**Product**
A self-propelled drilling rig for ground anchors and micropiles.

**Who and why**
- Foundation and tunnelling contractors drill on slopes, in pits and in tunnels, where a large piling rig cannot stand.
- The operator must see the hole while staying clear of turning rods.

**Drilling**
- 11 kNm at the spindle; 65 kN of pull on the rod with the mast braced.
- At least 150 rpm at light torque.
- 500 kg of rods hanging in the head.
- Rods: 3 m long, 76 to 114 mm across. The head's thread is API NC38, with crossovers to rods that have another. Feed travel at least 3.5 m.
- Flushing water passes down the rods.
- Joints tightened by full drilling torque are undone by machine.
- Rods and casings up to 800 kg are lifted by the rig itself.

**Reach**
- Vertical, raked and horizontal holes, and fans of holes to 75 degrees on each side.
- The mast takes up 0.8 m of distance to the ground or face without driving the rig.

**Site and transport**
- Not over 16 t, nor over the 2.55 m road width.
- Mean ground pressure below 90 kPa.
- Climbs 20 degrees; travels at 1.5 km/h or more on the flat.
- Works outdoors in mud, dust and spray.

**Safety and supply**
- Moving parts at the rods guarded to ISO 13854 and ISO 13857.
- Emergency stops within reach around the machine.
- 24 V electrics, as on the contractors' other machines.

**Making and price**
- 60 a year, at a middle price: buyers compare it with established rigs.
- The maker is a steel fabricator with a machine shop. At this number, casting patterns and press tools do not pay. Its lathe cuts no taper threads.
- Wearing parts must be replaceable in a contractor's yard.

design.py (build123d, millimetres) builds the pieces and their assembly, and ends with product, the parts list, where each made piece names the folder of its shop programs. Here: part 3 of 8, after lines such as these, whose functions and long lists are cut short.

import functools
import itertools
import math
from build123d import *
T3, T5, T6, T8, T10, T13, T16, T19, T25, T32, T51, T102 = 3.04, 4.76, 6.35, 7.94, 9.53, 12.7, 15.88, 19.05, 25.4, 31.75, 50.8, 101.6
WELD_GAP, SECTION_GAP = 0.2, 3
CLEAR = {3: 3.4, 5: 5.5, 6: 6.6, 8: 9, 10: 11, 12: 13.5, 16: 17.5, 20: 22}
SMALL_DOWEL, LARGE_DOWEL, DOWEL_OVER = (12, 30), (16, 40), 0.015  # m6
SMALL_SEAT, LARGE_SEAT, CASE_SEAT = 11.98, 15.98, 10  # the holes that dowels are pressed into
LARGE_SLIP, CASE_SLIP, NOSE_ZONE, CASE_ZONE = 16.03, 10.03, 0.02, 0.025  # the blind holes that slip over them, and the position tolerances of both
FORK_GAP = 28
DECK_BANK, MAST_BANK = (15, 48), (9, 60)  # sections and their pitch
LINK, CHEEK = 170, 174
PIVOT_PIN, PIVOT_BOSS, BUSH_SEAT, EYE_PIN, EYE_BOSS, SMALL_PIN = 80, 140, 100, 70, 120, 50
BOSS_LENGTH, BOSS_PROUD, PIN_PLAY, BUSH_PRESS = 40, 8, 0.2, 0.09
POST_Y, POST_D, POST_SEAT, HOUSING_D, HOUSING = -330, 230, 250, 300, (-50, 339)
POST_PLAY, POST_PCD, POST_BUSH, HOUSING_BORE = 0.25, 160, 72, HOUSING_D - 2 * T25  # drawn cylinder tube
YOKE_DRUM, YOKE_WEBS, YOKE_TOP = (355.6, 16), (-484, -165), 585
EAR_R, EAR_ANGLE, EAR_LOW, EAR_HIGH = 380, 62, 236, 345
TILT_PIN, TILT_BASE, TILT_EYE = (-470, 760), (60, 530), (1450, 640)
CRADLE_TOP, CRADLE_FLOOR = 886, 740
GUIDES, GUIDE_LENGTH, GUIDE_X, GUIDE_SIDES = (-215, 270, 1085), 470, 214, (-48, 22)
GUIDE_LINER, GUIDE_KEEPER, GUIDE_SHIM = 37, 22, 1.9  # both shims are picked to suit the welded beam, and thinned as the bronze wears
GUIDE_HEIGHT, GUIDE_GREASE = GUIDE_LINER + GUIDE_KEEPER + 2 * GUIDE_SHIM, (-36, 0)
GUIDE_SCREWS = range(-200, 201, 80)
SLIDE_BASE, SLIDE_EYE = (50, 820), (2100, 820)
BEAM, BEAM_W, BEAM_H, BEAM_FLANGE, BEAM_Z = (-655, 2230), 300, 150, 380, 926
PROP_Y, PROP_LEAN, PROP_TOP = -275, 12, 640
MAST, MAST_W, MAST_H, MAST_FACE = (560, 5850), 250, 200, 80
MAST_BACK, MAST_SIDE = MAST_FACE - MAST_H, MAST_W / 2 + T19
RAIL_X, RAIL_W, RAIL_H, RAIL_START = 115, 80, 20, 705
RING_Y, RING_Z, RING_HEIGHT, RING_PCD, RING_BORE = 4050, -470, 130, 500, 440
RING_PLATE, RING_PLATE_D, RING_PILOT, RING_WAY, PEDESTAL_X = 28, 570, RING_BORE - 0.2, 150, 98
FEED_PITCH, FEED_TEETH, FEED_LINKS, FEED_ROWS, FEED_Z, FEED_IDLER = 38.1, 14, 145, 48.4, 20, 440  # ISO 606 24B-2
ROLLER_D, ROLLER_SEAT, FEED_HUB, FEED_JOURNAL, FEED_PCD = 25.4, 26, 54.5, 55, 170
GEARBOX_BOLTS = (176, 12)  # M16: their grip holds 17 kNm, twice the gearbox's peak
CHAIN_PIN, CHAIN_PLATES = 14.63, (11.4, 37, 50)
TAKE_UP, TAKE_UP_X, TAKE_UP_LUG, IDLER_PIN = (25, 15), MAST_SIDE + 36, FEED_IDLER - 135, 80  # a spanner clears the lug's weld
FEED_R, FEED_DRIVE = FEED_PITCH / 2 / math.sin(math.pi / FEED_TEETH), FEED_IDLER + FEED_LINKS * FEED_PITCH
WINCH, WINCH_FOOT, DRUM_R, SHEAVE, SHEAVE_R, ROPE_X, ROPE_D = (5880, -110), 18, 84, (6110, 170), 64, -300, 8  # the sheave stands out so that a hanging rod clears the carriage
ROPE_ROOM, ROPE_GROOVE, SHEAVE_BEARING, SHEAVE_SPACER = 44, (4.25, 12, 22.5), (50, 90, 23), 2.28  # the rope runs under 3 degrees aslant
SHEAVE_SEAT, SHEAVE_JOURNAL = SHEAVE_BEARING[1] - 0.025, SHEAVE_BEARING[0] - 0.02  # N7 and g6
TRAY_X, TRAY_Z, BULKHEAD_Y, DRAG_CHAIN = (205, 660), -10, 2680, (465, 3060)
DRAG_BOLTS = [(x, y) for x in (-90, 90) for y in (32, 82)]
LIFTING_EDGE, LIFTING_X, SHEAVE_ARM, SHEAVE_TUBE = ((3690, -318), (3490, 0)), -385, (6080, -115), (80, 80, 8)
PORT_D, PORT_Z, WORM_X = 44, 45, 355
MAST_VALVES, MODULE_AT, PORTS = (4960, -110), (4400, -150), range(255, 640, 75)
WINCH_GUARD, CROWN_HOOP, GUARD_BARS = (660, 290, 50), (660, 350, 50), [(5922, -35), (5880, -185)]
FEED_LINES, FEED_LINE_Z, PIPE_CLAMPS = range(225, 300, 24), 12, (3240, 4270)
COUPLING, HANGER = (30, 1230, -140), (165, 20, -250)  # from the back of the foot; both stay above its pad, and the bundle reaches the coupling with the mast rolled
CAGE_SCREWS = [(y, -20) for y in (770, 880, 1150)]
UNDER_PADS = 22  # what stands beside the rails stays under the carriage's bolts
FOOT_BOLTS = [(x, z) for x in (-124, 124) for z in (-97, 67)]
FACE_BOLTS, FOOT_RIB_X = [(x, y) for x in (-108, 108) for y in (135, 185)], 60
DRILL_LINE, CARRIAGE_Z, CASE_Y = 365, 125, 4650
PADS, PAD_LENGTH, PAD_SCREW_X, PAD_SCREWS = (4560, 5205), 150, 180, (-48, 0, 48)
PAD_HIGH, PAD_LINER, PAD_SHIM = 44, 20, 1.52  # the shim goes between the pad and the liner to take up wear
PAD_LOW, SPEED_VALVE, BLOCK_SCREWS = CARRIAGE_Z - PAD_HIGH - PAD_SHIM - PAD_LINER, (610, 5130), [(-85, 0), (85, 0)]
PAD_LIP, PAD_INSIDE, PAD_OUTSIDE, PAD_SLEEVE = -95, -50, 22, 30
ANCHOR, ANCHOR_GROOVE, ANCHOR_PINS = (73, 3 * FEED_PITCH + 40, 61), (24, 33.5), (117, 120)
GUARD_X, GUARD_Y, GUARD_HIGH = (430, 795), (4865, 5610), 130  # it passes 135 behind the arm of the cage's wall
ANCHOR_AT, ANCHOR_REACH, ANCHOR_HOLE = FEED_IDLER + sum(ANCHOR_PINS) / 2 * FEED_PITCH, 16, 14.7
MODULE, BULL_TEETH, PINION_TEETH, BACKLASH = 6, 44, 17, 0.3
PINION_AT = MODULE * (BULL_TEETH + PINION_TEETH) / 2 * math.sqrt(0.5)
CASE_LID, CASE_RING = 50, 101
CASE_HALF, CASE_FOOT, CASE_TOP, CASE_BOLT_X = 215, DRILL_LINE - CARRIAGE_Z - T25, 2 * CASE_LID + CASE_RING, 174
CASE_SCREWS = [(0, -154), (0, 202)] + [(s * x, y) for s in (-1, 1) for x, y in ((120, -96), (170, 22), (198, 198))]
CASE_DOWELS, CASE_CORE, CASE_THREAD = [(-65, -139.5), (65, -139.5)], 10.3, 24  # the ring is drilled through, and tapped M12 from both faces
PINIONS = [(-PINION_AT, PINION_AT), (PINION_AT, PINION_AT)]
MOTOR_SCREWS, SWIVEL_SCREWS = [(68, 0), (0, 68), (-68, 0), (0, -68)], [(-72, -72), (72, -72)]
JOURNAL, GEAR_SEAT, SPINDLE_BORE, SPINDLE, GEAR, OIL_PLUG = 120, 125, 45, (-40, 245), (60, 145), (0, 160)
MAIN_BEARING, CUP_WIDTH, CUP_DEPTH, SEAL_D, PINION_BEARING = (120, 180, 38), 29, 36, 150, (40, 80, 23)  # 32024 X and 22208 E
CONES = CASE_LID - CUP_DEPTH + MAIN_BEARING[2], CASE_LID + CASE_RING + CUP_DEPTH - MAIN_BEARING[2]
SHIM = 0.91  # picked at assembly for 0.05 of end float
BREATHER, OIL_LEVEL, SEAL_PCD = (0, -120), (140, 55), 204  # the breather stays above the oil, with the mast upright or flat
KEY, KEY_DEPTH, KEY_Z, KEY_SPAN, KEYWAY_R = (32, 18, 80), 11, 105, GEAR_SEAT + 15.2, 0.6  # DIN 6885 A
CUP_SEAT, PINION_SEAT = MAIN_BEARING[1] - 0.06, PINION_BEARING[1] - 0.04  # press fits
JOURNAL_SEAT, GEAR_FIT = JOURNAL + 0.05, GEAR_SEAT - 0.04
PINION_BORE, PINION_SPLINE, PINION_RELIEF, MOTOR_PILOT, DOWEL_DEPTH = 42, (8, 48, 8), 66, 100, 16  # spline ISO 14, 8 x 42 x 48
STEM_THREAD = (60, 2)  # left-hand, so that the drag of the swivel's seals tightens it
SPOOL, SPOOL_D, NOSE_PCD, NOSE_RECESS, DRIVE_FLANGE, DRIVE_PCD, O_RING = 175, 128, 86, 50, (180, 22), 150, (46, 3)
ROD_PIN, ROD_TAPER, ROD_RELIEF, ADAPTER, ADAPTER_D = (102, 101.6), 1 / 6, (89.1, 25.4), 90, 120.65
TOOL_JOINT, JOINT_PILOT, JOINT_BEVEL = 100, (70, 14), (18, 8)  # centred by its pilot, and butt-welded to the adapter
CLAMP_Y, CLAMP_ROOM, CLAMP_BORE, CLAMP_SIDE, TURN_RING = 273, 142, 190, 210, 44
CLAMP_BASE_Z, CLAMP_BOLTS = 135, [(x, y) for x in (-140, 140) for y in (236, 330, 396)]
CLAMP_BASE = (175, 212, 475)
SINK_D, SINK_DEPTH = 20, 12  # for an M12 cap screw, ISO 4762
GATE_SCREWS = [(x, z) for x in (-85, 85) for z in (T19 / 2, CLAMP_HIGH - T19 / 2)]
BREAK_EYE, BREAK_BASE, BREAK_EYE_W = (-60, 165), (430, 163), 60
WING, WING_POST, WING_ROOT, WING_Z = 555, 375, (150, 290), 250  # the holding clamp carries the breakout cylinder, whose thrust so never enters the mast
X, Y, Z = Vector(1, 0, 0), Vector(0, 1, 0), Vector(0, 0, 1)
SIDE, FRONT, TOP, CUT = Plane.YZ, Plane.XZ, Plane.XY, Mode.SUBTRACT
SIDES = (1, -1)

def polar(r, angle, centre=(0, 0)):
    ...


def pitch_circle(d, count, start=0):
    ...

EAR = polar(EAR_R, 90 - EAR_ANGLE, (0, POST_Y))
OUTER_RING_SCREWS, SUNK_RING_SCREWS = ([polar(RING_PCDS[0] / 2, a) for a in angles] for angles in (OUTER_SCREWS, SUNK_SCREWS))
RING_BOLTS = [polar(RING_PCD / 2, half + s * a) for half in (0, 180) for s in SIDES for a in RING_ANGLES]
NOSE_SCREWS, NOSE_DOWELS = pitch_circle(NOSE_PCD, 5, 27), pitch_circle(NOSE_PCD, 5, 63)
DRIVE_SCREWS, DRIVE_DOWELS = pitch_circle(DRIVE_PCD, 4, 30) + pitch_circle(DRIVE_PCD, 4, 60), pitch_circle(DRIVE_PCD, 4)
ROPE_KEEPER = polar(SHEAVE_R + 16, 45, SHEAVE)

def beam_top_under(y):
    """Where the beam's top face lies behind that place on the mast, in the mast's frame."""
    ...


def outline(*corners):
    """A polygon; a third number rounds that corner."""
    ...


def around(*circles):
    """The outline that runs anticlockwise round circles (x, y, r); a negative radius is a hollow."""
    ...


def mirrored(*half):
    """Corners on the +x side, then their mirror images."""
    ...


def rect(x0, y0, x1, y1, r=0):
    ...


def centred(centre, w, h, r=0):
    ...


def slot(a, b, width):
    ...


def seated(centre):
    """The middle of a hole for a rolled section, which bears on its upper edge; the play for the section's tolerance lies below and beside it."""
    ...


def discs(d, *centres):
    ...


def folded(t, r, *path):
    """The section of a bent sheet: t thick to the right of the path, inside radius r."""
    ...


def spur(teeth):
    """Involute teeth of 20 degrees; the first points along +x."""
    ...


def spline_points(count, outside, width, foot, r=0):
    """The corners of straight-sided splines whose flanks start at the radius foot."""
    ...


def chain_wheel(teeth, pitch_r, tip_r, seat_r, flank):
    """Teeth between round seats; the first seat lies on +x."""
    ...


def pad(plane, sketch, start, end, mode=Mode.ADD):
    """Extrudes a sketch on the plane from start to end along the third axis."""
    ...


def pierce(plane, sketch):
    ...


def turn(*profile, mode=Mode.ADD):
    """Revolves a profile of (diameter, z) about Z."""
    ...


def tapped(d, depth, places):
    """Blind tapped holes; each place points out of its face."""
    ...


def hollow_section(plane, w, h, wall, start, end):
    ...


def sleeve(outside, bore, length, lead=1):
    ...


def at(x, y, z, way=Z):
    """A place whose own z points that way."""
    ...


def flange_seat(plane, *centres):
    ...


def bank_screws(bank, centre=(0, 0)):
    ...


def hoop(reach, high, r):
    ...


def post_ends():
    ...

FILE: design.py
def make_king_post():
    low, high = post_ends()
    with BuildPart() as p:
        pad(TOP, discs(POST_D - POST_PLAY), low, high)
        tapped(20, 36, [at(x, y, low, -Z) for x, y in pitch_circle(POST_PCD, 6)])
    return p.part


def make_post_cap():
    with BuildPart() as p:
        pad(TOP, discs(270), 0, T19)
        pierce(TOP, discs(CLEAR[20], *pitch_circle(POST_PCD, 6)))
    return p.part


def ear_outline():
    x, y = EAR
    return around((0, POST_Y, 265), (x, y, 72), (0, POST_Y, 265), (-x, y, 72))


def make_lower_ear_plate():
    with BuildPart() as p:
        pad(TOP, ear_outline(), 0, T25)
        pierce(TOP, discs(HOUSING_D + 16, (0, POST_Y)) + discs(SMALL_PIN, EAR, (-EAR[0], EAR[1])))
    return p.part


def make_upper_ear_plate():
    with BuildPart() as p:
        pad(TOP, ear_outline(), 0, T25)
        pierce(TOP, discs(POST_D + 0.1, (0, POST_Y)))
        flange_seat(TOP, EAR, (-EAR[0], EAR[1]))
    return p.part


def make_yoke_drum():
    d, wall = YOKE_DRUM
    with BuildPart() as p:
        pad(TOP, discs(d), 0, EAR_HIGH - EAR_LOW - T25)
        pierce(TOP, discs(d - 2 * wall))
    return p.part


def make_yoke_cheek():
    base = EAR_HIGH + T25
    with BuildPart() as p:
        pad(SIDE, around((*TILT_PIN, 110), (-490, base, 0), (-130, base, 0), (*TILT_BASE, 80)), 0, T25)
        pierce(SIDE, discs(PIVOT_BOSS + WELD_GAP, TILT_PIN) + discs(EYE_BOSS + WELD_GAP, TILT_BASE))
    return p.part


def make_yoke_web():
    with BuildPart() as p:
        pad(FRONT, rect(-CHEEK, EAR_HIGH + T25, CHEEK, YOKE_TOP), 0, T19)
    return p.part


def make_yoke_top():  # closes the box, which so holds the post at two levels
    with BuildPart() as p:
        pad(TOP, rect(-CHEEK, YOKE_WEBS[0], CHEEK, YOKE_WEBS[1] + T19), 0, T25)
        pierce(TOP, discs(POST_D + 0.1, (0, POST_Y)))
    return p.part


# Cradle and beam

def make_cradle_side():
    with BuildPart() as p:
        pad(SIDE, around((*TILT_PIN, 100), (-150, 425, -300), (1090, 425, -300), (*TILT_EYE, 85), (1480, CRADLE_TOP, 0), (-540, CRADLE_TOP, 0)), 0, T19)
        pierce(SIDE, discs(PIVOT_BOSS + WELD_GAP, TILT_PIN) + discs(EYE_BOSS + WELD_GAP, TILT_EYE, SLIDE_BASE))
        pierce(SIDE, slot((225, SLIDE_BASE[1]), (300, SLIDE_BASE[1]), 56))  # hose way
    return p.part


def make_cradle_floor():
    with BuildPart() as p:
        pad(TOP, rect(T19 - LINK, -330, LINK - T19, 1330), 0, T13)
        pierce(TOP, [slot((0, y), (0, y + 200), 130) for y in (-60, 800)])
    return p.part


def make_cradle_strip():
    with BuildPart() as p:
        pad(TOP, rect(-GUIDE_X + 135, -520, 30, 1400, 10), -T19 / 2, T19 / 2)
        pierce(TOP, discs(16, *[(0, y + v) for y in GUIDES for v in GUIDE_SCREWS]))
    return p.part


def make_cradle_rib():
    with BuildPart() as p:
        pad(FRONT, outline((0, 0), (0, -130), (15, -130), (68, -15), (68, 0)), -T13 / 2, T13 / 2)
    return p.part


def make_hose_guide():
    with BuildPart() as p:
        pad(FRONT, outline((-LINK, CRADLE_TOP), (-244, CRADLE_TOP), (-420, 780, 30), (-400, 615, 30), (-240, 615, 30), (-LINK, 720)), 0, T10)
        pierce(FRONT, outline((-250, 840, 15), (-392, 765, 15), (-378, 640, 15), (-250, 640, 15)))
    return p.part


def guide_step():
    """The flank and the floor of the liner's step, on which the beam's flange runs."""
    return BEAM_FLANGE / 2 + 1.5 - GUIDE_X, BEAM_Z - CRADLE_TOP - T19 - GUIDE_SHIM - 0.1


def guide_bar(inside, t):
    pad(TOP, rect(inside, -GUIDE_LENGTH / 2, GUIDE_SIDES[1], GUIDE_LENGTH / 2), 0, t)
    pierce(TOP, discs(CLEAR[16], *[(0, v) for v in GUIDE_SCREWS]))


def make_liner_shim():
    with BuildPart() as p:
        guide_bar(GUIDE_SIDES[0], GUIDE_SHIM)
    return p.part


def make_guide_liner():
    flank, floor = guide_step()
    with BuildPart() as p:
        guide_bar(GUIDE_SIDES[0], GUIDE_LINER)
        pierce(FRONT, rect(GUIDE_SIDES[0], floor, flank, GUIDE_LINER))
    return p.part


def make_guide_shim():
    with BuildPart() as p:
        guide_bar(guide_step()[0], GUIDE_SHIM)
    return p.part


def make_beam_guide():
    with BuildPart() as p:
        guide_bar(GUIDE_SIDES[0], GUIDE_KEEPER)
        pierce(TOP, discs(8, GUIDE_GREASE))
    return p.part


def make_beam_tube():
    with BuildPart() as p:
        hollow_section(FRONT, BEAM_W, BEAM_H, 12.5, *BEAM)
    return p.part


def make_beam_flange():
    with BuildPart() as p:
        pad(TOP, rect(-BEAM_FLANGE / 2, BEAM[0] - T10, BEAM_FLANGE / 2, BEAM[1] + T10, 15), 0, T19)
    return p.part


def make_beam_end():
    with BuildPart() as p:
        pad(FRONT, outline(*mirrored((BEAM_W / 2 + 6, 0), (BEAM_W / 2 + 6, BEAM_H + 6, 8))), 0, T10)
    return p.part


def make_beam_lug():
    y, z = SLIDE_EYE
    with BuildPart() as p:
        pad(SIDE, around((y, z, 55), (y + 110, BEAM_Z, 0), (y - 60, BEAM_Z, 0)), 0, T19)
        pierce(SIDE, discs(SMALL_PIN, SLIDE_EYE))
    return p.part


def make_prop_side():
    lean = math.tan(math.radians(PROP_LEAN))
    with BuildPart() as p:
        pad(SIDE, outline((-130, 130 * lean), (130, -130 * lean), (130, 520), (200, PROP_TOP), (-200, PROP_TOP), (-130, 520)), 0, T10)
    return p.part


def make_prop_web():
    with BuildPart() as p:
        pad(FRONT, rect(-118, 40, 118, 520), 0, T10)
        pierce(FRONT, slot((0, 270), (0, 420), 110))
    return p.part


def make_prop_top():
    with BuildPart() as p:
        pad(TOP, centred((0, 0), 280, 420, 15), 0, T13)
        pierce(TOP, discs(10, (0, -120), (0, 120)) + discs(90))
    return p.part


def make_prop_pad():  # clear of the rolling mast, which is wedged on it for transport
    with BuildPart() as p:
        pad(FRONT, centred((0, 15), 200, 30), -160, 160)
        pierce(TOP, discs(CLEAR[10], (0, -120), (0, 120)))
    return p.part


def make_hose_guard():
    with BuildPart() as p:
        pad(FRONT, folded(T5, 8, (-125, 330), (125, 330), (125, 0)), 225, 590)
    return p.part


def make_pedestal_side():
    top, half = RING_Z - RING_PLATE, 250
    with BuildPart() as p:
        pad(SIDE, outline((RING_Y - half - 120, beam_top_under(RING_Y - half - 120)), (RING_Y + half + 60, beam_top_under(RING_Y + half + 60)), (RING_Y + half, top), (RING_Y - half, top)), 0, T25)
    return p.part


def make_pedestal_web():
    with BuildPart() as p:
        pad(FRONT, rect(-PEDESTAL_X, -115, PEDESTAL_X, 0), 0, T19)
    return p.part


def make_ring_plate():  # faced after welding, which leaves a pilot for the race
    with BuildPart() as p:
        pad(TOP, discs(RING_PLATE_D), 0, RING_PLATE)
        pad(TOP, discs(RING_PILOT), RING_PLATE, T32)
        pierce(TOP, discs(RING_WAY) + discs(CLEAR[20], *RING_BOLTS))
    return p.part


def make_slew_housing():
    with BuildPart() as p:
        turn((RING_BORE, 0), (610, 0), (610, 105), (560.4, 105), (560.4, 85.2), (580.4, 85.2), (580.4, 59.8), (560.4, 59.8), (560.4, 50), (RING_BORE, 50))
        worms = [(s * WORM_X, 62.5) for s in SIDES]
        pad(FRONT, discs(125, *worms), -210, 210)
        pad(FRONT, discs(110, *worms), -420, -210)  # orbital motors
        pad(FRONT, discs(60, worms[1]), 210, 265)  # encoder
        pad(TOP, [centred((s * (WORM_X - 27.5), 0), 65, 340) for s in SIDES], 0, 105)
        tapped(20, 36, [at(x, y, 0, -Z) for x, y in RING_BOLTS])
    return p.part


def make_slew_ring():
    with BuildPart() as p:
        turn((RING_BORE, 50.3), (560, 50.3), (560, 60), (580, 60), (580, 85), (560, 85), (560, RING_HEIGHT), (RING_BORE, RING_HEIGHT))
        tapped(20, 36, [at(x, y, RING_HEIGHT) for x, y in RING_BOLTS])
    return p.part


# Mast

def make_mast_tube():
    with BuildPart() as p:
        hollow_section(FRONT, MAST_W, MAST_H, 12.5, *MAST)
    return p.part


def make_mast_rail():  # bright drawn flat, held to gauge in a jig while it is welded
    with BuildPart() as p:
        pad(FRONT, centred((0, RAIL_H / 2), RAIL_W, RAIL_H), RAIL_START, MAST[1])
    return p.part


def module_screws():
    return [(MODULE_AT[0] + y, MODULE_AT[1]) for y in (-105, 105)]


def make_mast_module():
    with BuildPart() as p:
        pad(SIDE, centred((0, 0), 235, 60, 8), -6, 0)
        pad(SIDE, centred((0, -25), 175, 180, 12), -85, 0)
        pierce(SIDE, discs(CLEAR[8], *[(y - MODULE_AT[0], 0) for y, _ in module_screws()]))
    return p.part


def make_valve_plate():
    with BuildPart() as p:
        pad(SIDE, centred((0, 0), 680, 180, 15), 0, T16)
        pierce(SIDE, discs(10, *bank_screws(MAST_BANK)))
    return p.part


def make_saddle_web():
    low = RING_Z + RING_HEIGHT + RING_PLATE
    with BuildPart() as p:
        pad(SIDE, outline((RING_Y - 240, low), (RING_Y + 240, low), (RING_Y + 560, -100, 30), (RING_Y + 560, 20, 20), (RING_Y - 760, 20, 20), (RING_Y - 760, -100, 30)), 0, T19)
        pierce(SIDE, [slot((RING_Y - 90, -215), (RING_Y + 90, -215), 100), *discs(8, *module_screws())])
    return p.part


def make_saddle_rib():
    with BuildPart() as p:
        pad(FRONT, rect(-MAST_W / 2, RING_Z + RING_HEIGHT + RING_PLATE, MAST_W / 2, MAST_BACK), 0, T19)
    return p.part


def make_lifting_arm():
    with BuildPart() as p:
        hollow_section(SIDE, 100, 100, 8, LIFTING_X, -MAST_SIDE)
    return p.part


def make_lifting_plate():
    with BuildPart() as p:
        pad(SIDE, outline(*LIFTING_EDGE, (3480, 190, 40), (3240, 290, 30), (3200, 130, 60), (3340, -160, 60), (3600, -318, 20)), 0, T13)
        pierce(SIDE, discs(60, (3400, 150)))
    return p.part


def make_lifting_flange():
    with BuildPart() as p:
        pad(TOP, rect(-45, 0, 55, math.dist(*LIFTING_EDGE)), -T10, 0)
    return p.part


def make_foot_side():
    back, face, seat = MAST_BACK - 5, MAST_FACE - 2, CLAMP_BASE_Z - 30
    with BuildPart() as p:
        pad(SIDE, outline((30, back), (1240, back, 30), (1240, UNDER_PADS, 20), (RAIL_START - 10, UNDER_PADS), (RAIL_START - 60, seat), (225, seat), (225, face), (30, face)), 0, T19)
        pierce(SIDE, [slot((FEED_IDLER - TAKE_UP[0], FEED_Z), (FEED_IDLER + TAKE_UP[1], FEED_Z), IDLER_PIN + 0.5), *discs(12, *CAGE_SCREWS)])
    return p.part


def make_idler_pin():  # two bolts draw it down its slots, and so tension the feed chain
    with BuildPart() as p:
        pad(SIDE, discs(IDLER_PIN - PIN_PLAY), -TAKE_UP_X - 25, TAKE_UP_X + 25)
        pierce(FRONT, discs(20, (-TAKE_UP_X, 0), (TAKE_UP_X, 0)))
    return p.part


def make_idler_spacer():
    with BuildPart() as p:
        sleeve(100, IDLER_PIN + 0.1, MAST_W / 2 - FEED_HUB - 0.5)
    return p.part


def make_take_up_lug():
    with BuildPart() as p:
        pad(FRONT, outline((MAST_SIDE, -110), (TAKE_UP_X + 28, -26, 12), (TAKE_UP_X + 28, 26, 12), (MAST_SIDE, 65)), -T51 / 2, T51 / 2)
        pierce(FRONT, discs(CLEAR[20], (TAKE_UP_X, 0)))
    return p.part


def make_feed_stop():
    with BuildPart() as p:
        pad(FRONT, rect(-30, 0, 35, 45), -T25, 0)
    return p.part


def make_foot_face():
    with BuildPart() as p:
        pad(TOP, rect(-165, 30, 165, 215, 8), 0, T13)
        pierce(TOP, [centred((0, 150), 110, 80, 12), *discs(16, *FACE_BOLTS)])
    return p.part


def make_foot_rib():
    with BuildPart() as p:
        pad(SIDE, outline((90, 0), (215, 0), (215, 40, 6), (90, 10, 4)), 0, T10)
    return p.part


def make_foot_back():
    with BuildPart() as p:
        pad(TOP, rect(-135, 30, 135, 700), 0, T13)
        pierce(TOP, slot((0, 330), (0, 440), 120))  # lets cuttings out
    return p.part


def make_foot_plate():
    with BuildPart() as p:
        pad(FRONT, rect(-160, MAST_BACK - 8, 160, MAST_FACE + 14, 10), 0, T19)
        pierce(FRONT, discs(12, *FOOT_BOLTS))
    return p.part


def make_foot_pad():
    with BuildPart() as p:
        pad(SIDE, rect(0, MAST_BACK - 5, 36, MAST_FACE + 15), -160, 160)
        pierce(FRONT, discs(CLEAR[12], *FOOT_BOLTS))
        pad(FRONT, discs(32, *FOOT_BOLTS), 0, 13, CUT)
    return p.part


def make_hose_bracket():  # it bridges the back edges of the foot's sides
    x, y, z = COUPLING
    with BuildPart() as p:
        pad(SIDE, folded(T10, 22, (y - 180, T13), (y, T13), (y, z - 90)), -135, x + 135)
        pierce(FRONT, discs(CLEAR[12], (x - 105, z), (x + 105, z)) + [slot((x - 35, z), (x + 35, z), 90)])
    return p.part


def make_hose_hanger():  # the bundle is strapped into its fork for travel, and let out to roll the mast or stand it on its pad
    x, y, z = HANGER
    with BuildPart() as p:
        pad(SIDE, folded(T10, 22, (y + 150, -T10), (y, -T10), (y, z - 70)), x - 145, x + 145)
        pierce(FRONT, outline((x - 30, 10), (x - 30, -90), (x + 150, z + 80), (x + 150, 10)))
        pierce(FRONT, centred((x, z - 30), 230, 210, 60))
    return p.part


def make_hose_coupling():
    with BuildPart() as p:
        pad(FRONT, slot((-105, 0), (105, 0), 60), 0, 25)
        pad(FRONT, slot((-35, 0), (35, 0), 104), 0, 70)
        pierce(FRONT, discs(12, (-105, 0), (105, 0)))
    return p.part


def make_clamp_riser():
    with BuildPart() as p:
        pad(FRONT, rect(-30, -30, 30, 0), *CLAMP_BASE[1:])
        pierce(TOP, discs(20, *[(0, y) for _, y in CLAMP_BOLTS[:3]]))
    return p.part


def crown_outline():
    return outline((5680, MAST_BACK - 5, 30), (5760, -265, 40), (6145, -265, 60), (6145, -50, 60), (6100, 130, 60), (MAST[1] + 15, 130, 10), (MAST[1] + 5, 35, 10), (5680, 35, 30))


def winch_screws():
    return [(WINCH[0] + y, WINCH[1] + z) for y, z in ((-160, 50), (-135, -60), (115, -95))]


def feed_seat(screw, places):
    return discs(110.4, (FEED_DRIVE, FEED_Z)) + discs(screw, *[(FEED_DRIVE + y, FEED_Z + z) for y, z in places])


def make_crown_left():
    with BuildPart() as p:
        pad(SIDE, crown_outline(), 0, T19)
        pierce(SIDE, feed_seat(16, pitch_circle(*GEARBOX_BOLTS)))
    return p.part


def make_crown_right():
    with BuildPart() as p:
        pad(SIDE, crown_outline(), 0, T19)
        pierce(SIDE, feed_seat(12, pitch_circle(FEED_PCD, 6, 30)) + discs(16, *winch_screws()))
    return p.part


def make_crown_cap():
    with BuildPart() as p:
        pad(FRONT, rect(-MAST_W / 2, -190, MAST_W / 2, 70), 0, T13)
        pierce(FRONT, centred((0, -20), 130, 90, 20))
    return p.part


def make_sheave_arm():
    with BuildPart() as p:
        hollow_section(SIDE, *SHEAVE_TUBE, 0, -ROPE_X + FORK_GAP / 2 + T19 - MAST_SIDE + 10)
    return p.part


def make_sheave_cheek():
    w, h, wall = SHEAVE_TUBE
    with BuildPart() as p:
        pad(SIDE, around((*SHEAVE, 50), (*SHEAVE_ARM, 75), (*ROPE_KEEPER, 20)), 0, T19)
        pierce(SIDE, [*discs(SMALL_PIN + 0.3, SHEAVE), *discs(CLEAR[10], ROPE_KEEPER), centred(seated(SHEAVE_ARM), w + SECTION_GAP, h + SECTION_GAP, 2 * wall)])
    return p.part


def make_sheave(grooved=True):
    (r, deep, flank), (_, seat, width) = ROPE_GROOVE, SHEAVE_BEARING
    root, w = 2 * SHEAVE_R - ROPE_D, FORK_GAP / 2 - 1
    rim, apex = root + 2 * deep, root + 2 * r - 2 * r / math.sin(math.radians(flank))
    mouth = (rim + 2 - apex) / 2 * math.tan(math.radians(flank))
    with BuildPart() as p:
        turn((seat - 6, -w), (rim, -w), (rim, w), (SHEAVE_SEAT + 2, w), (SHEAVE_SEAT, w - 1), (SHEAVE_SEAT, -width / 2), (seat - 6, -width / 2))
        if grooved:
            turn((rim + 2, -mouth), (rim + 2, mouth), (apex, 0, r), mode=CUT)
    return p.part


def make_sheave_bearing_outer():
    return grooved_ring(SHEAVE_BEARING, True)


def make_sheave_bearing_inner():
    return grooved_ring(SHEAVE_BEARING, False)


def make_sheave_spacer():
    with BuildPart() as p:
        pad(TOP, discs(64), 0, SHEAVE_SPACER)
        pierce(TOP, discs(SMALL_PIN + 0.2))
    return p.part


def drum_ends():
    return [-ROPE_X - MAST_SIDE - s * (ROPE_ROOM / 2 + 12) for s in SIDES]


def make_winch_frame():
    (y, z), (near, far) = WINCH, drum_ends()
    with BuildPart() as p:
        pad(SIDE, around((0, 0, 90), *[(u - y, v - z, 26) for u, v in winch_screws()]), -WINCH_FOOT, 0)
        pad(SIDE, discs(170), 0.3 - near, -WINCH_FOOT)
        pad(SIDE, discs(70), -far - 0.3, 0.3 - near)
        pad(SIDE, discs(176), -376, -far - 0.3)  # planetary gear
        for x in range(-364, -210, 24):
            pad(SIDE, discs(186), x, x + 12)
        pad(SIDE, discs(210), -460, -376)  # brake
        pad(SIDE, discs(140), -590, -460)  # orbital motor
        pad(SIDE, centred((0, -85), 80, 60, 6), -570, -470)
        pierce(SIDE, discs(CLEAR[16], *[(u - y, v - z) for u, v in winch_screws()]))
    return p.part


def make_winch_drum():
    d, (near, far) = 2 * DRUM_R - ROPE_D, drum_ends()
    with BuildPart() as p:
        turn((70.2, near), (240, near), (240, near + 12), (d, near + 12), (d, far - 12), (240, far - 12), (240, far), (70.2, far))
    return p.part


def make_winch_guard():
    return hoop(*WINCH_GUARD)


def make_crown_hoop():
    return hoop(*CROWN_HOOP)


def make_guard_bar():
    with BuildPart() as p:
        pad(FRONT, centred((8, 0), 16, 16), -75, 75)
    return p.part


def make_hook():
    with BuildPart() as p:
        turn((0, 0), (18, 0), (22, -25), (56, -45), (56, -110), (30, -125), (0, -125))
        pad(FRONT, around((0, -172, 38), (12, -122, 0), (-12, -122, 0)), -9, 9)
        pierce(FRONT, [*discs(38, (0, -168)), outline((0, -168), (50, -155), (36, -126))])
    return p.part


def feed_rollers():
    """The chain's rollers up the face and, fewer, back inside the mast."""
    run = [FEED_IDLER + FEED_PITCH * k for k in range(2, FEED_LINKS - 1)]
    return [(y, FEED_Z + FEED_R) for y in run if abs(y - ANCHOR_AT) > ANCHOR[1] / 2] + [(y, FEED_Z - FEED_R) for y in run[::8]]

def make_feed_chain():
    middle, inner, outer = CHAIN_PLATES
    band = (slot((FEED_IDLER, FEED_Z), (FEED_DRIVE, FEED_Z), 2 * FEED_R + 32) - slot((FEED_IDLER, FEED_Z), (FEED_DRIVE, FEED_Z), 2 * FEED_R - 32)).faces()[0]
    with BuildPart() as p:
        for x0, x1 in ((-outer, -inner), (-middle, middle), (inner, outer)):
            pad(SIDE, band, x0, x1)
        pad(SIDE, discs(ROLLER_D, *feed_rollers()), -inner, inner)
        pad(SIDE, discs(CHAIN_PIN, *[(FEED_IDLER + k * FEED_PITCH, FEED_Z + FEED_R) for k in ANCHOR_PINS]), -outer - 6, outer + 6)  # cottered pins of its two end links
    return p.part


def feed_sprocket(bore, race=0):
    with BuildPart() as p:
        pad(TOP, discs(130), -FEED_HUB, FEED_HUB)
        pad(TOP, discs(2 * FEED_R - 32.2), -50, 50)
        for s in SIDES:
            pad(TOP, chain_wheel(FEED_TEETH, FEED_R, FEED_R + 8, ROLLER_SEAT / 2, 25), s * FEED_ROWS / 2 - 12, s * FEED_ROWS / 2 + 12)
        pierce(TOP, bore)
        if race:
            pad(TOP, discs(race), -40.2, 40.2, CUT)
    return p.part


def splined(d):
    return outline(*[polar(d / 2 - 3 * (k % 4 > 1), 7.5 * k) for k in range(48)])


def make_feed_idler():
    return feed_sprocket(discs(102.2), 110.2)


def make_idler_bearing_ring():
    half = [(IDLER_PIN, FEED_HUB + 0.5), (102, FEED_HUB + 0.5), (102, 40), (110, 40)]
    with BuildPart() as p:
        turn(*half, *[(d, -z) for d, z in half[::-1]])
    return p.part


def make_feed_sprocket():
    return feed_sprocket(splined(65))


def make_feed_gearbox():
    with BuildPart() as p:
        turn((70.2, -T19), (110, -T19), (110, 0), (210, 0), (210, 18), (134, 18), (134, 80), (230, 90), (230, 230), (150, 240), (150, 300),
            (120, 300), (120, 430), (56, 430), (56, 470), (0, 470), (0, 100.3), (90.2, 100.3), (90.2, 79.7), (70.2, 79.7))
        pad(TOP, discs(CLEAR[16], *pitch_circle(*GEARBOX_BOLTS)), 0, 18, CUT)
    return p.part


def make_feed_shaft():
    near, far = FEED_HUB - MAST_SIDE, -FEED_HUB - MAST_SIDE
    with BuildPart() as p:
        turn((0, near), (70, near), (70, 80), (90, 80), (90, 100), (0, 100))
        pad(TOP, splined(64.9), far + 1, near)
        pad(TOP, discs(FEED_JOURNAL - 0.03), far - 62, far + 1)
    return p.part


def make_feed_bearing_housing():
    with BuildPart() as p:
        turn((0, -15), (110, -15), (110, 0), (196, 0), (196, 16), (135, 16), (130, 56), (75.2, 56), (75.2, 46.2), (90.2, 46.2), (90.2, 19.8), (75.2, 19.8), (75.2, 2), (0, 2))
        pad(TOP, discs(CLEAR[12], *pitch_circle(FEED_PCD, 6)), 0, 16, CUT)
    return p.part


def make_feed_bearing_ring():
    collar = MAST_W / 2 - FEED_HUB - 0.3
    with BuildPart() as p:
        turn((FEED_JOURNAL, 8), (75, 8), (75, 20), (90, 20), (90, 46), (75, 46), (75, collar), (FEED_JOURNAL, collar))
    return p.part


def make_tray_arm():
    with BuildPart() as p:
        hollow_section(SIDE, 60, 60, 5, MAST_W / 2, TRAY_X[1] - 20)
    return p.part


def make_tray():
    a, b = TRAY_X
    with BuildPart() as p:
        pad(FRONT, folded(T5, 8, (a + T5, 50), (a + T5, T5), (b, T5), (b, 122)), 2980, 4760)
        pierce(TOP, discs(CLEAR[8], *[(DRAG_CHAIN[0] + x, DRAG_CHAIN[1] + y) for x, y in DRAG_BOLTS]))
    return p.part


def make_pipe_clamp():
    with BuildPart() as p:
        pad(FRONT, rect(FEED_LINES[0] - 14, TRAY_Z + T5, FEED_LINES[-1] + 14, FEED_LINE_Z + 18, 8), -20, 20)
        pierce(FRONT, discs(18, *[(x, FEED_LINE_Z) for x in FEED_LINES]))
    return p.part


def make_drag_chain():
    with BuildPart() as p:
        for s in SIDES:
            pad(SIDE, rect(0, 0, 2200, 85, 30), *sorted((s * 135, s * 150)))
        pad(SIDE, [rect(y, z, y + 32, z + 9) for y in range(110, 2150, 80) for z in (0, 76)] + [rect(15, 0, 100, 9)], -135, 135)
        pierce(TOP, discs(CLEAR[8], *DRAG_BOLTS))
    return p.part


def make_bulkhead():
    with BuildPart() as p:
        pad(SIDE, folded(T6, 15, (0, 0), (0, 125), (120, 125)), TRAY_X[0], 680)
        pierce(FRONT, discs(PORT_D, *[(x, PORT_Z) for x in PORTS]))
    return p.part


def make_grommet():
    bore, rim = PORT_D - 6, PORT_D + 10
    with BuildPart() as p:
        turn((bore, -3), (rim, -3), (rim, 0), (PORT_D, 0), (PORT_D, T6), (rim, T6), (rim, T6 + 3), (bore, T6 + 3))
    return p.part


# Carriage and rotary head

def case_bolts():
    return [(s * CASE_BOLT_X, CASE_Y + z) for s in SIDES for z in (CASE_LID / 2, CASE_TOP / 2, CASE_TOP - CASE_LID / 2)]


def pad_screws():
    return [(s * PAD_SCREW_X, y + v) for y in PADS for s in SIDES for v in PAD_SCREWS]


def make_carriage_plate():  # its arm stays above the cage's wall when the head is down at the clamps
    low, high, arm, tip = PADS[0] - PAD_LENGTH / 2, PADS[1] + PAD_LENGTH / 2, GUARD_Y[0] - 15, GUARD_X[1] + 10
    with BuildPart() as p:
        pad(TOP, outline((-CASE_HALF, low, 20), (CASE_HALF, low, 20), (CASE_HALF, arm, 40), (tip, arm, 20), (tip, high, 10), (-CASE_HALF, high, 20)), 0, T25)
        pierce(TOP, centred((0, ANCHOR_AT - 0.5), ANCHOR[0] + 1, ANCHOR[1] + 1))
        pierce(TOP, discs(CLEAR[16], *case_bolts()) + discs(16, *pad_screws()) + [Pos(*SPEED_VALVE) * hole for hole in discs(10, *BLOCK_SCREWS)])
    return p.part


def make_chain_anchor():  # its two lugs take the place of inner links, and the chain's ends are pinned through them
    w, length, high = ANCHOR
    with BuildPart() as p:
        pad(FRONT, rect(-w / 2, 0, w / 2, high), -length / 2, length / 2)
        pierce(SIDE, discs(ANCHOR_HOLE, *[(FEED_IDLER + k * FEED_PITCH - ANCHOR_AT, ANCHOR_REACH) for k in ANCHOR_PINS]))
        pierce(FRONT, centred((0, 0), ANCHOR_GROOVE[0], 2 * ANCHOR_GROOVE[1]))
    return p.part


def rail_step():
    """The flank and the roof of the pad's step, in which the mast's rail runs."""
    return RAIL_X + RAIL_W / 2 + 1.2 - PAD_SCREW_X, MAST_FACE + RAIL_H + 0.4 - PAD_LOW


def pad_layer(inside, low, t):
    pad(TOP, rect(inside, -PAD_LENGTH / 2, PAD_OUTSIDE, PAD_LENGTH / 2), low, low + t)
    pierce(TOP, discs(PAD_SLEEVE + 0.5, *[(0, v) for v in PAD_SCREWS]))


def make_slide_pad():
    with BuildPart() as p:
        pad_layer(PAD_LIP, PAD_LINER + PAD_SHIM, PAD_HIGH)
        pierce(FRONT, rect(PAD_LIP, 0, *rail_step()))
    return p.part


def make_pad_shim():
    with BuildPart() as p:
        pad_layer(rail_step()[0], PAD_LINER, PAD_SHIM)
    return p.part


def make_pad_liner():
    with BuildPart() as p:
        pad_layer(PAD_INSIDE, 0, PAD_LINER)
    return p.part


def make_pad_sleeve():  # takes the bolt's clamping force past the nylon
    with BuildPart() as p:
        pad(TOP, discs(PAD_SLEEVE), 0, CARRIAGE_Z - PAD_LOW)
        pierce(TOP, discs(PAD_SLEEVE - 12))
    return p.part


def make_pad_keeper():
    with BuildPart() as p:
        pad(TOP, rect(PAD_INSIDE, -PAD_LENGTH / 2, PAD_OUTSIDE, PAD_LENGTH / 2, 5), -T19, 0)
        pierce(TOP, discs(CLEAR[16], *[(0, v) for v in PAD_SCREWS]))
    return p.part


def make_head_guard():  # over the speed valve and the bend of the hoses
    (a, b), (low, high) = GUARD_X, GUARD_Y
    with BuildPart() as p:
        pad(FRONT, folded(T5, 8, (a, 0), (a, GUARD_HIGH), (b, GUARD_HIGH), (b, 0)), low, high)
        pierce(TOP, [slot((a + 100, y), (b - 80, y), 40) for y in range(5320, high - 40, 72)] + [centred(SPEED_VALVE, 210, 140, 15)])
        pad(SIDE, [centred((y, 56), 170, 76, 30) for y in (SPEED_VALVE[1], high - 110)], a, a + T5, CUT)  # hose ways
    return p.part


def make_guard_end():
    (a, b), top = (x + s * (T5 + 0.1) for s, x in zip(SIDES, GUARD_X)), GUARD_HIGH - T5 - 0.1
    with BuildPart() as p:
        pad(FRONT, outline((a, 0), (b, 0), (b, top, 8), (a, top, 8)), 0, T5)
        pierce(FRONT, [centred(((a + b) / 2 + s * 78, top / 2), 115, 72, 20) for s in SIDES])
    return p.part


def make_speed_valve():
    with BuildPart() as p:
        pad(TOP, centred((0, 0), 210, 190, 6), 0, 50)
        pad(TOP, centred((0, 0), 50, 70, 4), 50, 98)  # pilot valve
        pad(FRONT, discs(44, (0, 75)), 35, 95)  # solenoid
        pierce(TOP, discs(CLEAR[10], *BLOCK_SCREWS))
    return p.part


def case_outline():
    return around((0, 0, 166), (PINION_AT, PINION_AT, CASE_HALF - PINION_AT), (CASE_HALF, CASE_FOOT, 0), (-CASE_HALF, CASE_FOOT, 0), (-PINION_AT, PINION_AT, CASE_HALF - PINION_AT))


def gear_room():
    return around((0, 0, 142), (*PINIONS[1], 61), (*PINIONS[0], 61))


def case_plate(t):
    pad(TOP, case_outline(), 0, t)
    tapped(16, 29, [at(s * CASE_BOLT_X, CASE_FOOT, t / 2, Y) for s in SIDES])


def make_case_ring():
    with BuildPart() as p:
        case_plate(CASE_RING)
        pierce(TOP, gear_room())
        pad(SIDE, discs(18, OIL_LEVEL), PINION_AT, CASE_HALF, CUT)
        pierce(TOP, discs(CASE_CORE, *CASE_SCREWS))
        for z in (0, CASE_RING - CASE_THREAD):
            pad(TOP, discs(12, *CASE_SCREWS), z, z + CASE_THREAD, CUT)
        for d, z in ((CASE_SLIP, 0), (CASE_SEAT, CASE_RING - DOWEL_DEPTH)):
            pad(TOP, discs(d, *CASE_DOWELS), z, z + DOWEL_DEPTH, CUT)
    return p.part


def case_cover(inside, dowel, shim=0):
    """A cover whose bearing seats open toward the face at z = inside."""
    depth = lambda d: sorted((inside, abs(inside - d)))
    case_plate(CASE_LID)
    pierce(TOP, discs(SEAL_D) + discs(CLEAR[12], *CASE_SCREWS) + discs(18, OIL_PLUG))
    pad(TOP, discs(CUP_SEAT), *depth(CUP_DEPTH + shim), CUT)
    pad(TOP, discs(dowel, *CASE_DOWELS), *depth(DOWEL_DEPTH), CUT)


def make_lower_cover():
    with BuildPart() as p:
        case_cover(CASE_LID, CASE_SEAT)
        tapped(8, 14, [at(x, y, 0, -Z) for x, y in pitch_circle(SEAL_PCD, 8)])
        pad(TOP, discs(PINION_SEAT, *PINIONS), CASE_LID - PINION_BEARING[2], CASE_LID, CUT)
        pad(TOP, discs(PINION_RELIEF, *PINIONS), CASE_LID - PINION_BEARING[2] - 3, CASE_LID, CUT)
    return p.part


def make_upper_cover():
    with BuildPart() as p:
        case_cover(0, CASE_SLIP, SHIM)
        pierce(TOP, discs(MOTOR_PILOT, *PINIONS) + discs(18, BREATHER))
        tapped(12, 23, [at(x + u, y + v, CASE_LID) for x, y in PINIONS for u, v in MOTOR_SCREWS] + [at(x, y, CASE_LID) for x, y in SWIVEL_SCREWS])
    return p.part


def make_spindle():
    (low, high), d, seat = SPINDLE, JOURNAL_SEAT, GEAR_FIT
    neck = CONES[1] - 1
    outside = [(d - 4, low), (d, low + 2), (d, CONES[0]), (136, CONES[0]), (136, GEAR[0]), (seat, GEAR[0]), (seat, neck - 1), (seat - 2, neck), (d, neck), (d, high - 2), (d - 4, high)]
    inside = [(STEM_THREAD[0], high), (STEM_THREAD[0], high - 48), (SPINDLE_BORE, high - 48), (SPINDLE_BORE, low)]
    with BuildPart() as p:
        turn(*outside, *inside)
        tapped(16, 38, [at(x, y, low, -Z) for x, y in NOSE_SCREWS])
        pad(TOP, discs(LARGE_SEAT, *NOSE_DOWELS), low, low + LARGE_DOWEL[1] / 2 + 1, CUT)
        for s, plane in [(s, plane) for s in SIDES for plane in (SIDE, FRONT)]:
            pad(plane, slot((0, KEY_Z - (KEY[2] - KEY[0]) / 2), (0, KEY_Z + (KEY[2] - KEY[0]) / 2), KEY[0]), *sorted((s * (GEAR_SEAT / 2 - KEY_DEPTH), s * GEAR_SEAT)), CUT)
    return p.part


def make_key():
    w, h, length = KEY
    with BuildPart() as p:
        pad(SIDE, slot((0, (w - length) / 2), (0, (length - w) / 2), w), 0, h)
    return p.part


def make_bull_gear():
    with BuildPart() as p:
        pad(TOP, spur(BULL_TEETH), *GEAR)
        pad(TOP, discs(156), GEAR[1], CONES[1])
        pierce(TOP, discs(GEAR_SEAT))
        pierce(TOP, centred((0, 0), KEY_SPAN, KEY[0] + 0.04, KEYWAY_R))
        pierce(TOP, centred((0, 0), KEY[0] + 0.04, KEY_SPAN, KEYWAY_R))
    return p.part


def make_pinion():
    with BuildPart() as p:
        pad(TOP, spur(PINION_TEETH), GEAR[0] - 2, GEAR[1] + 2)
        pad(TOP, discs(56), CASE_LID, GEAR[0] - 2)
        pierce(TOP, discs(PINION_BORE))
        pierce(TOP, outline(*spline_points(*PINION_SPLINE, 19, KEYWAY_R)))
    return p.part


def make_head_motor():
    with BuildPart() as p:
        turn((56.2, -15), (99.9, -15), (99.9, 0), (164, 0), (164, 18), (114, 18), (114, 95), (156, 105), (156, 290), (130, 300), (0, 300), (0, 60.3), (76.2, 60.3), (76.2, 39.7), (56.2, 39.7))
        pad(TOP, centred((0, -60), 100, 70, 8), 200, 280)  # ports
        pad(TOP, discs(CLEAR[12], *MOTOR_SCREWS), 0, 18, CUT)
    return p.part


def make_head_motor_shaft():
    shoulder, tip = GEAR[1] + 2.3 - CASE_TOP, CASE_LID - PINION_BEARING[2] - CASE_TOP
    count, outside, width = PINION_SPLINE
    with BuildPart() as p:
        turn((0, tip), (38, tip), (39.98, tip + 1), (39.98, CASE_LID + 0.2 - CASE_TOP), (41.95, CASE_LID + 0.2 - CASE_TOP), (41.95, shoulder), (56, shoulder), (56, 40), (76, 40), (76, 60), (0, 60))
        pad(TOP, outline(*spline_points(count, outside - 1, width - 0.06, 19)), CASE_LID + 3 - CASE_TOP, shoulder)
    return p.part


def bearing_ring(size, outer):
    bore, outside, width = size
    race = (bore + outside) / 2
    with BuildPart() as p:
        sleeve(*((outside, race + 0.1) if outer else (race, bore)), width)
    return p.part


def make_main_cup():
    return bearing_ring((*MAIN_BEARING[:2], CUP_WIDTH), True)


def make_shim():
    with BuildPart() as p:
        pad(TOP, discs(MAIN_BEARING[1] - 1), 0, SHIM)
        pierce(TOP, discs(SEAL_D))
    return p.part


def make_main_cone():
    return bearing_ring(MAIN_BEARING, False)


def grooved_ring(size, outer):
    bore, outside, width = size
    d, race, gap = outside if outer else bore, (bore + outside) / 2, 0.1 * outer
    lead = -2 if outer else 2
    with BuildPart() as p:
        turn((race + gap, 0), (d + lead, 0), (d, 1), (d, width - 1), (d + lead, width), (race + gap, width), (race + 10 + gap, width - 6), (race + 10 + gap, 6))
    return p.part


def make_pinion_bearing_outer():
    return grooved_ring(PINION_BEARING, True)


def make_pinion_bearing_inner():
    return grooved_ring(PINION_BEARING, False)


def make_lip_seal():
    with BuildPart() as p:
        turn((JOURNAL - 0.5, 7), (JOURNAL + 10, 0), (SEAL_D, 0), (SEAL_D, 12), (SEAL_D - 6, 12), (SEAL_D - 6, 4), (JOURNAL + 12, 4), (JOURNAL + 3, 10))
    return p.part


def make_seal_cover():  # holds the lower seal in and keeps the spray off it; the swivel's housing does so for the upper one
    with BuildPart() as p:
        pad(TOP, discs(SEAL_PCD + 30), 0, T10)
        pierce(TOP, discs(JOURNAL + 2) + discs(CLEAR[8], *pitch_circle(SEAL_PCD, 8)))
    return p.part


def make_breather():
    with BuildPart() as p:
        turn((8, -12), (18, -12), (18, 0), (20, 0), (20, 18), (32, 18), (32, 36, 5), (0, 36), (0, 24), (8, 24))
        pad(TOP, outline(*pitch_circle(24 / math.cos(math.pi / 6), 6)), 0, 8)
        pad(TOP, discs(8), 0, 8, CUT)
    return p.part


def make_drive_flange():  # screws and dowels carry the torque both ways, so that reverse undoes only the rod
    (d, t), groove, deep = DRIVE_FLANGE, O_RING[0] + 2 * O_RING[1], 0.8 * O_RING[1]
    outside = [(d - 2, -SPOOL), (d, 1 - SPOOL), (d, t - SPOOL), (SPOOL_D + 3, t - SPOOL), (SPOOL_D, t + 1.5 - SPOOL), (SPOOL_D, -4), (SPOOL_D - 8, 0)]
    inside = [(groove, 0), (groove, -deep), (SPINDLE_BORE, -deep), (SPINDLE_BORE, deep - SPOOL), (groove, deep - SPOOL), (groove, -SPOOL)]
    with BuildPart() as p:
        turn(*outside, *inside)
        pierce(TOP, discs(CLEAR[16], *NOSE_SCREWS) + discs(CLEAR[12], *DRIVE_SCREWS) + discs(LARGE_SEAT, *DRIVE_DOWELS))
        pad(TOP, discs(26, *NOSE_SCREWS), -SPOOL, NOSE_RECESS - SPOOL, CUT)
        pad(TOP, discs(LARGE_SLIP, *NOSE_DOWELS), -LARGE_DOWEL[1] / 2 - 1, 0, CUT)
    return p.part


def make_o_ring():
    bore, cord = O_RING
    with BuildPart() as p:
        revolve(FRONT * discs(cord, ((bore + cord) / 2, 0.4 * cord))[0], Axis.Z)
    return p.part


def make_rod_adapter():
    (d, t), (pilot, deep), (throat, bevel) = DRIVE_FLANGE, JOINT_PILOT, JOINT_BEVEL
    socket = [(SPINDLE_BORE, deep + 1 - ADAPTER), (pilot, deep + 1 - ADAPTER), (pilot, 1 - ADAPTER), (pilot + 2, -ADAPTER)]
    with BuildPart() as p:
        turn(*socket, (ADAPTER_D - 2 * throat, -ADAPTER), (ADAPTER_D, bevel - ADAPTER), (ADAPTER_D, -t - 4), (ADAPTER_D + 8, -t), (d, -t), (d, -1), (d - 2, 0), (SPINDLE_BORE, 0))
        pierce(TOP, discs(12, *DRIVE_SCREWS) + discs(LARGE_DOWEL[0], *DRIVE_DOWELS))
    return p.part


def make_tool_joint():
    (large, length), (relief, wide), (pilot, deep), (throat, bevel) = ROD_PIN, ROD_RELIEF, JOINT_PILOT, JOINT_BEVEL
    tip, small = -TOOL_JOINT - length, large - (length - 5) * ROD_TAPER
    pin = [(small - 10, tip), (small, tip + 5), (large - wide * ROD_TAPER, -TOOL_JOINT - wide), (relief, -TOOL_JOINT - wide), (relief, -TOOL_JOINT)]
    weld_end = [(ADAPTER_D, -bevel), (ADAPTER_D - 2 * throat, 0), (pilot - 0.1, 0), (pilot - 0.1, deep), (SPINDLE_BORE, deep)]
    with BuildPart() as p:
        turn((SPINDLE_BORE, tip), *pin, (ADAPTER_D - 4, -TOOL_JOINT), (ADAPTER_D, 2 - TOOL_JOINT), *weld_end)
    return p.part


def make_swivel_housing():
    with BuildPart() as p:
        turn((JOURNAL + 4, 0), (146, 0), (146, 70), (130, 80), (130, 150), (90, 190), (90, 240), (56, 240), (56, 280),
            (35, 280), (35, 235), (50.2, 235), (50.2, 120.3), (80.2, 120.3), (80.2, 89.7), (64, 89.7), (64, 60), (JOURNAL + 4, 60))
        pad(TOP, [slot((x * 0.7, y * 0.7), (x, y), 34) for x, y in SWIVEL_SCREWS], 0, 16)
        pad(TOP, discs(JOURNAL + 4), 0, 16, CUT)
        pierce(TOP, discs(CLEAR[12], *SWIVEL_SCREWS))
    return p.part


def make_swivel_stem():
    d, top = STEM_THREAD[0], SPINDLE[1] - CASE_TOP
    with BuildPart() as p:
        turn((35, top - 36), (d, top - 36), (d, top), (90, top), (90, top + 14), (d, top + 14), (d, 90), (80, 90), (80, 120), (50, 120), (50, 185), (35, 185))
    return p.part


# Clamps, in the frame of the drill line

def clamp_plate(*back):
    pad(TOP, outline((-CLAMP_SIDE, 90), (-CLAMP_SIDE, -90), (-145, -118), (145, -118), (CLAMP_SIDE, -90), *back), 0, T19)
    pierce(TOP, discs(CLAMP_BORE))
    tapped(10, 21, [at(x, -118, T19 / 2, -Y) for x, _ in GATE_SCREWS[::2]])


def clamp_back():
    front, back = DRILL_LINE - WING_Z - T19 - 4, DRILL_LINE - CLAMP_BASE_Z - T19
    return (CLAMP_SIDE, front), (WING_ROOT[1], front), (WING_ROOT[1], back), (-CLAMP_BASE[0], back), (-CLAMP_BASE[0], 120)


def make_clamp_bottom():
    with BuildPart() as p:
        clamp_plate(*clamp_back())
    return p.part


def make_clamp_top():
    with BuildPart() as p:
        clamp_plate(*clamp_back())
        pierce(TOP, discs(CLEAR[12], *OUTER_RING_SCREWS, *SUNK_RING_SCREWS))
        pad(TOP, discs(SINK_D, *SUNK_RING_SCREWS), 0, SINK_DEPTH, CUT)
    return p.part


def breaker_plate():
    x, y = BREAK_EYE
    clamp_plate((CLAMP_SIDE, 90), (110, 110, 30), (20, 155, 40), (x + 48, y + 32, 0), (x - 58, y, 0))
    pad(TOP, discs(116, BREAK_EYE), 0, T19)
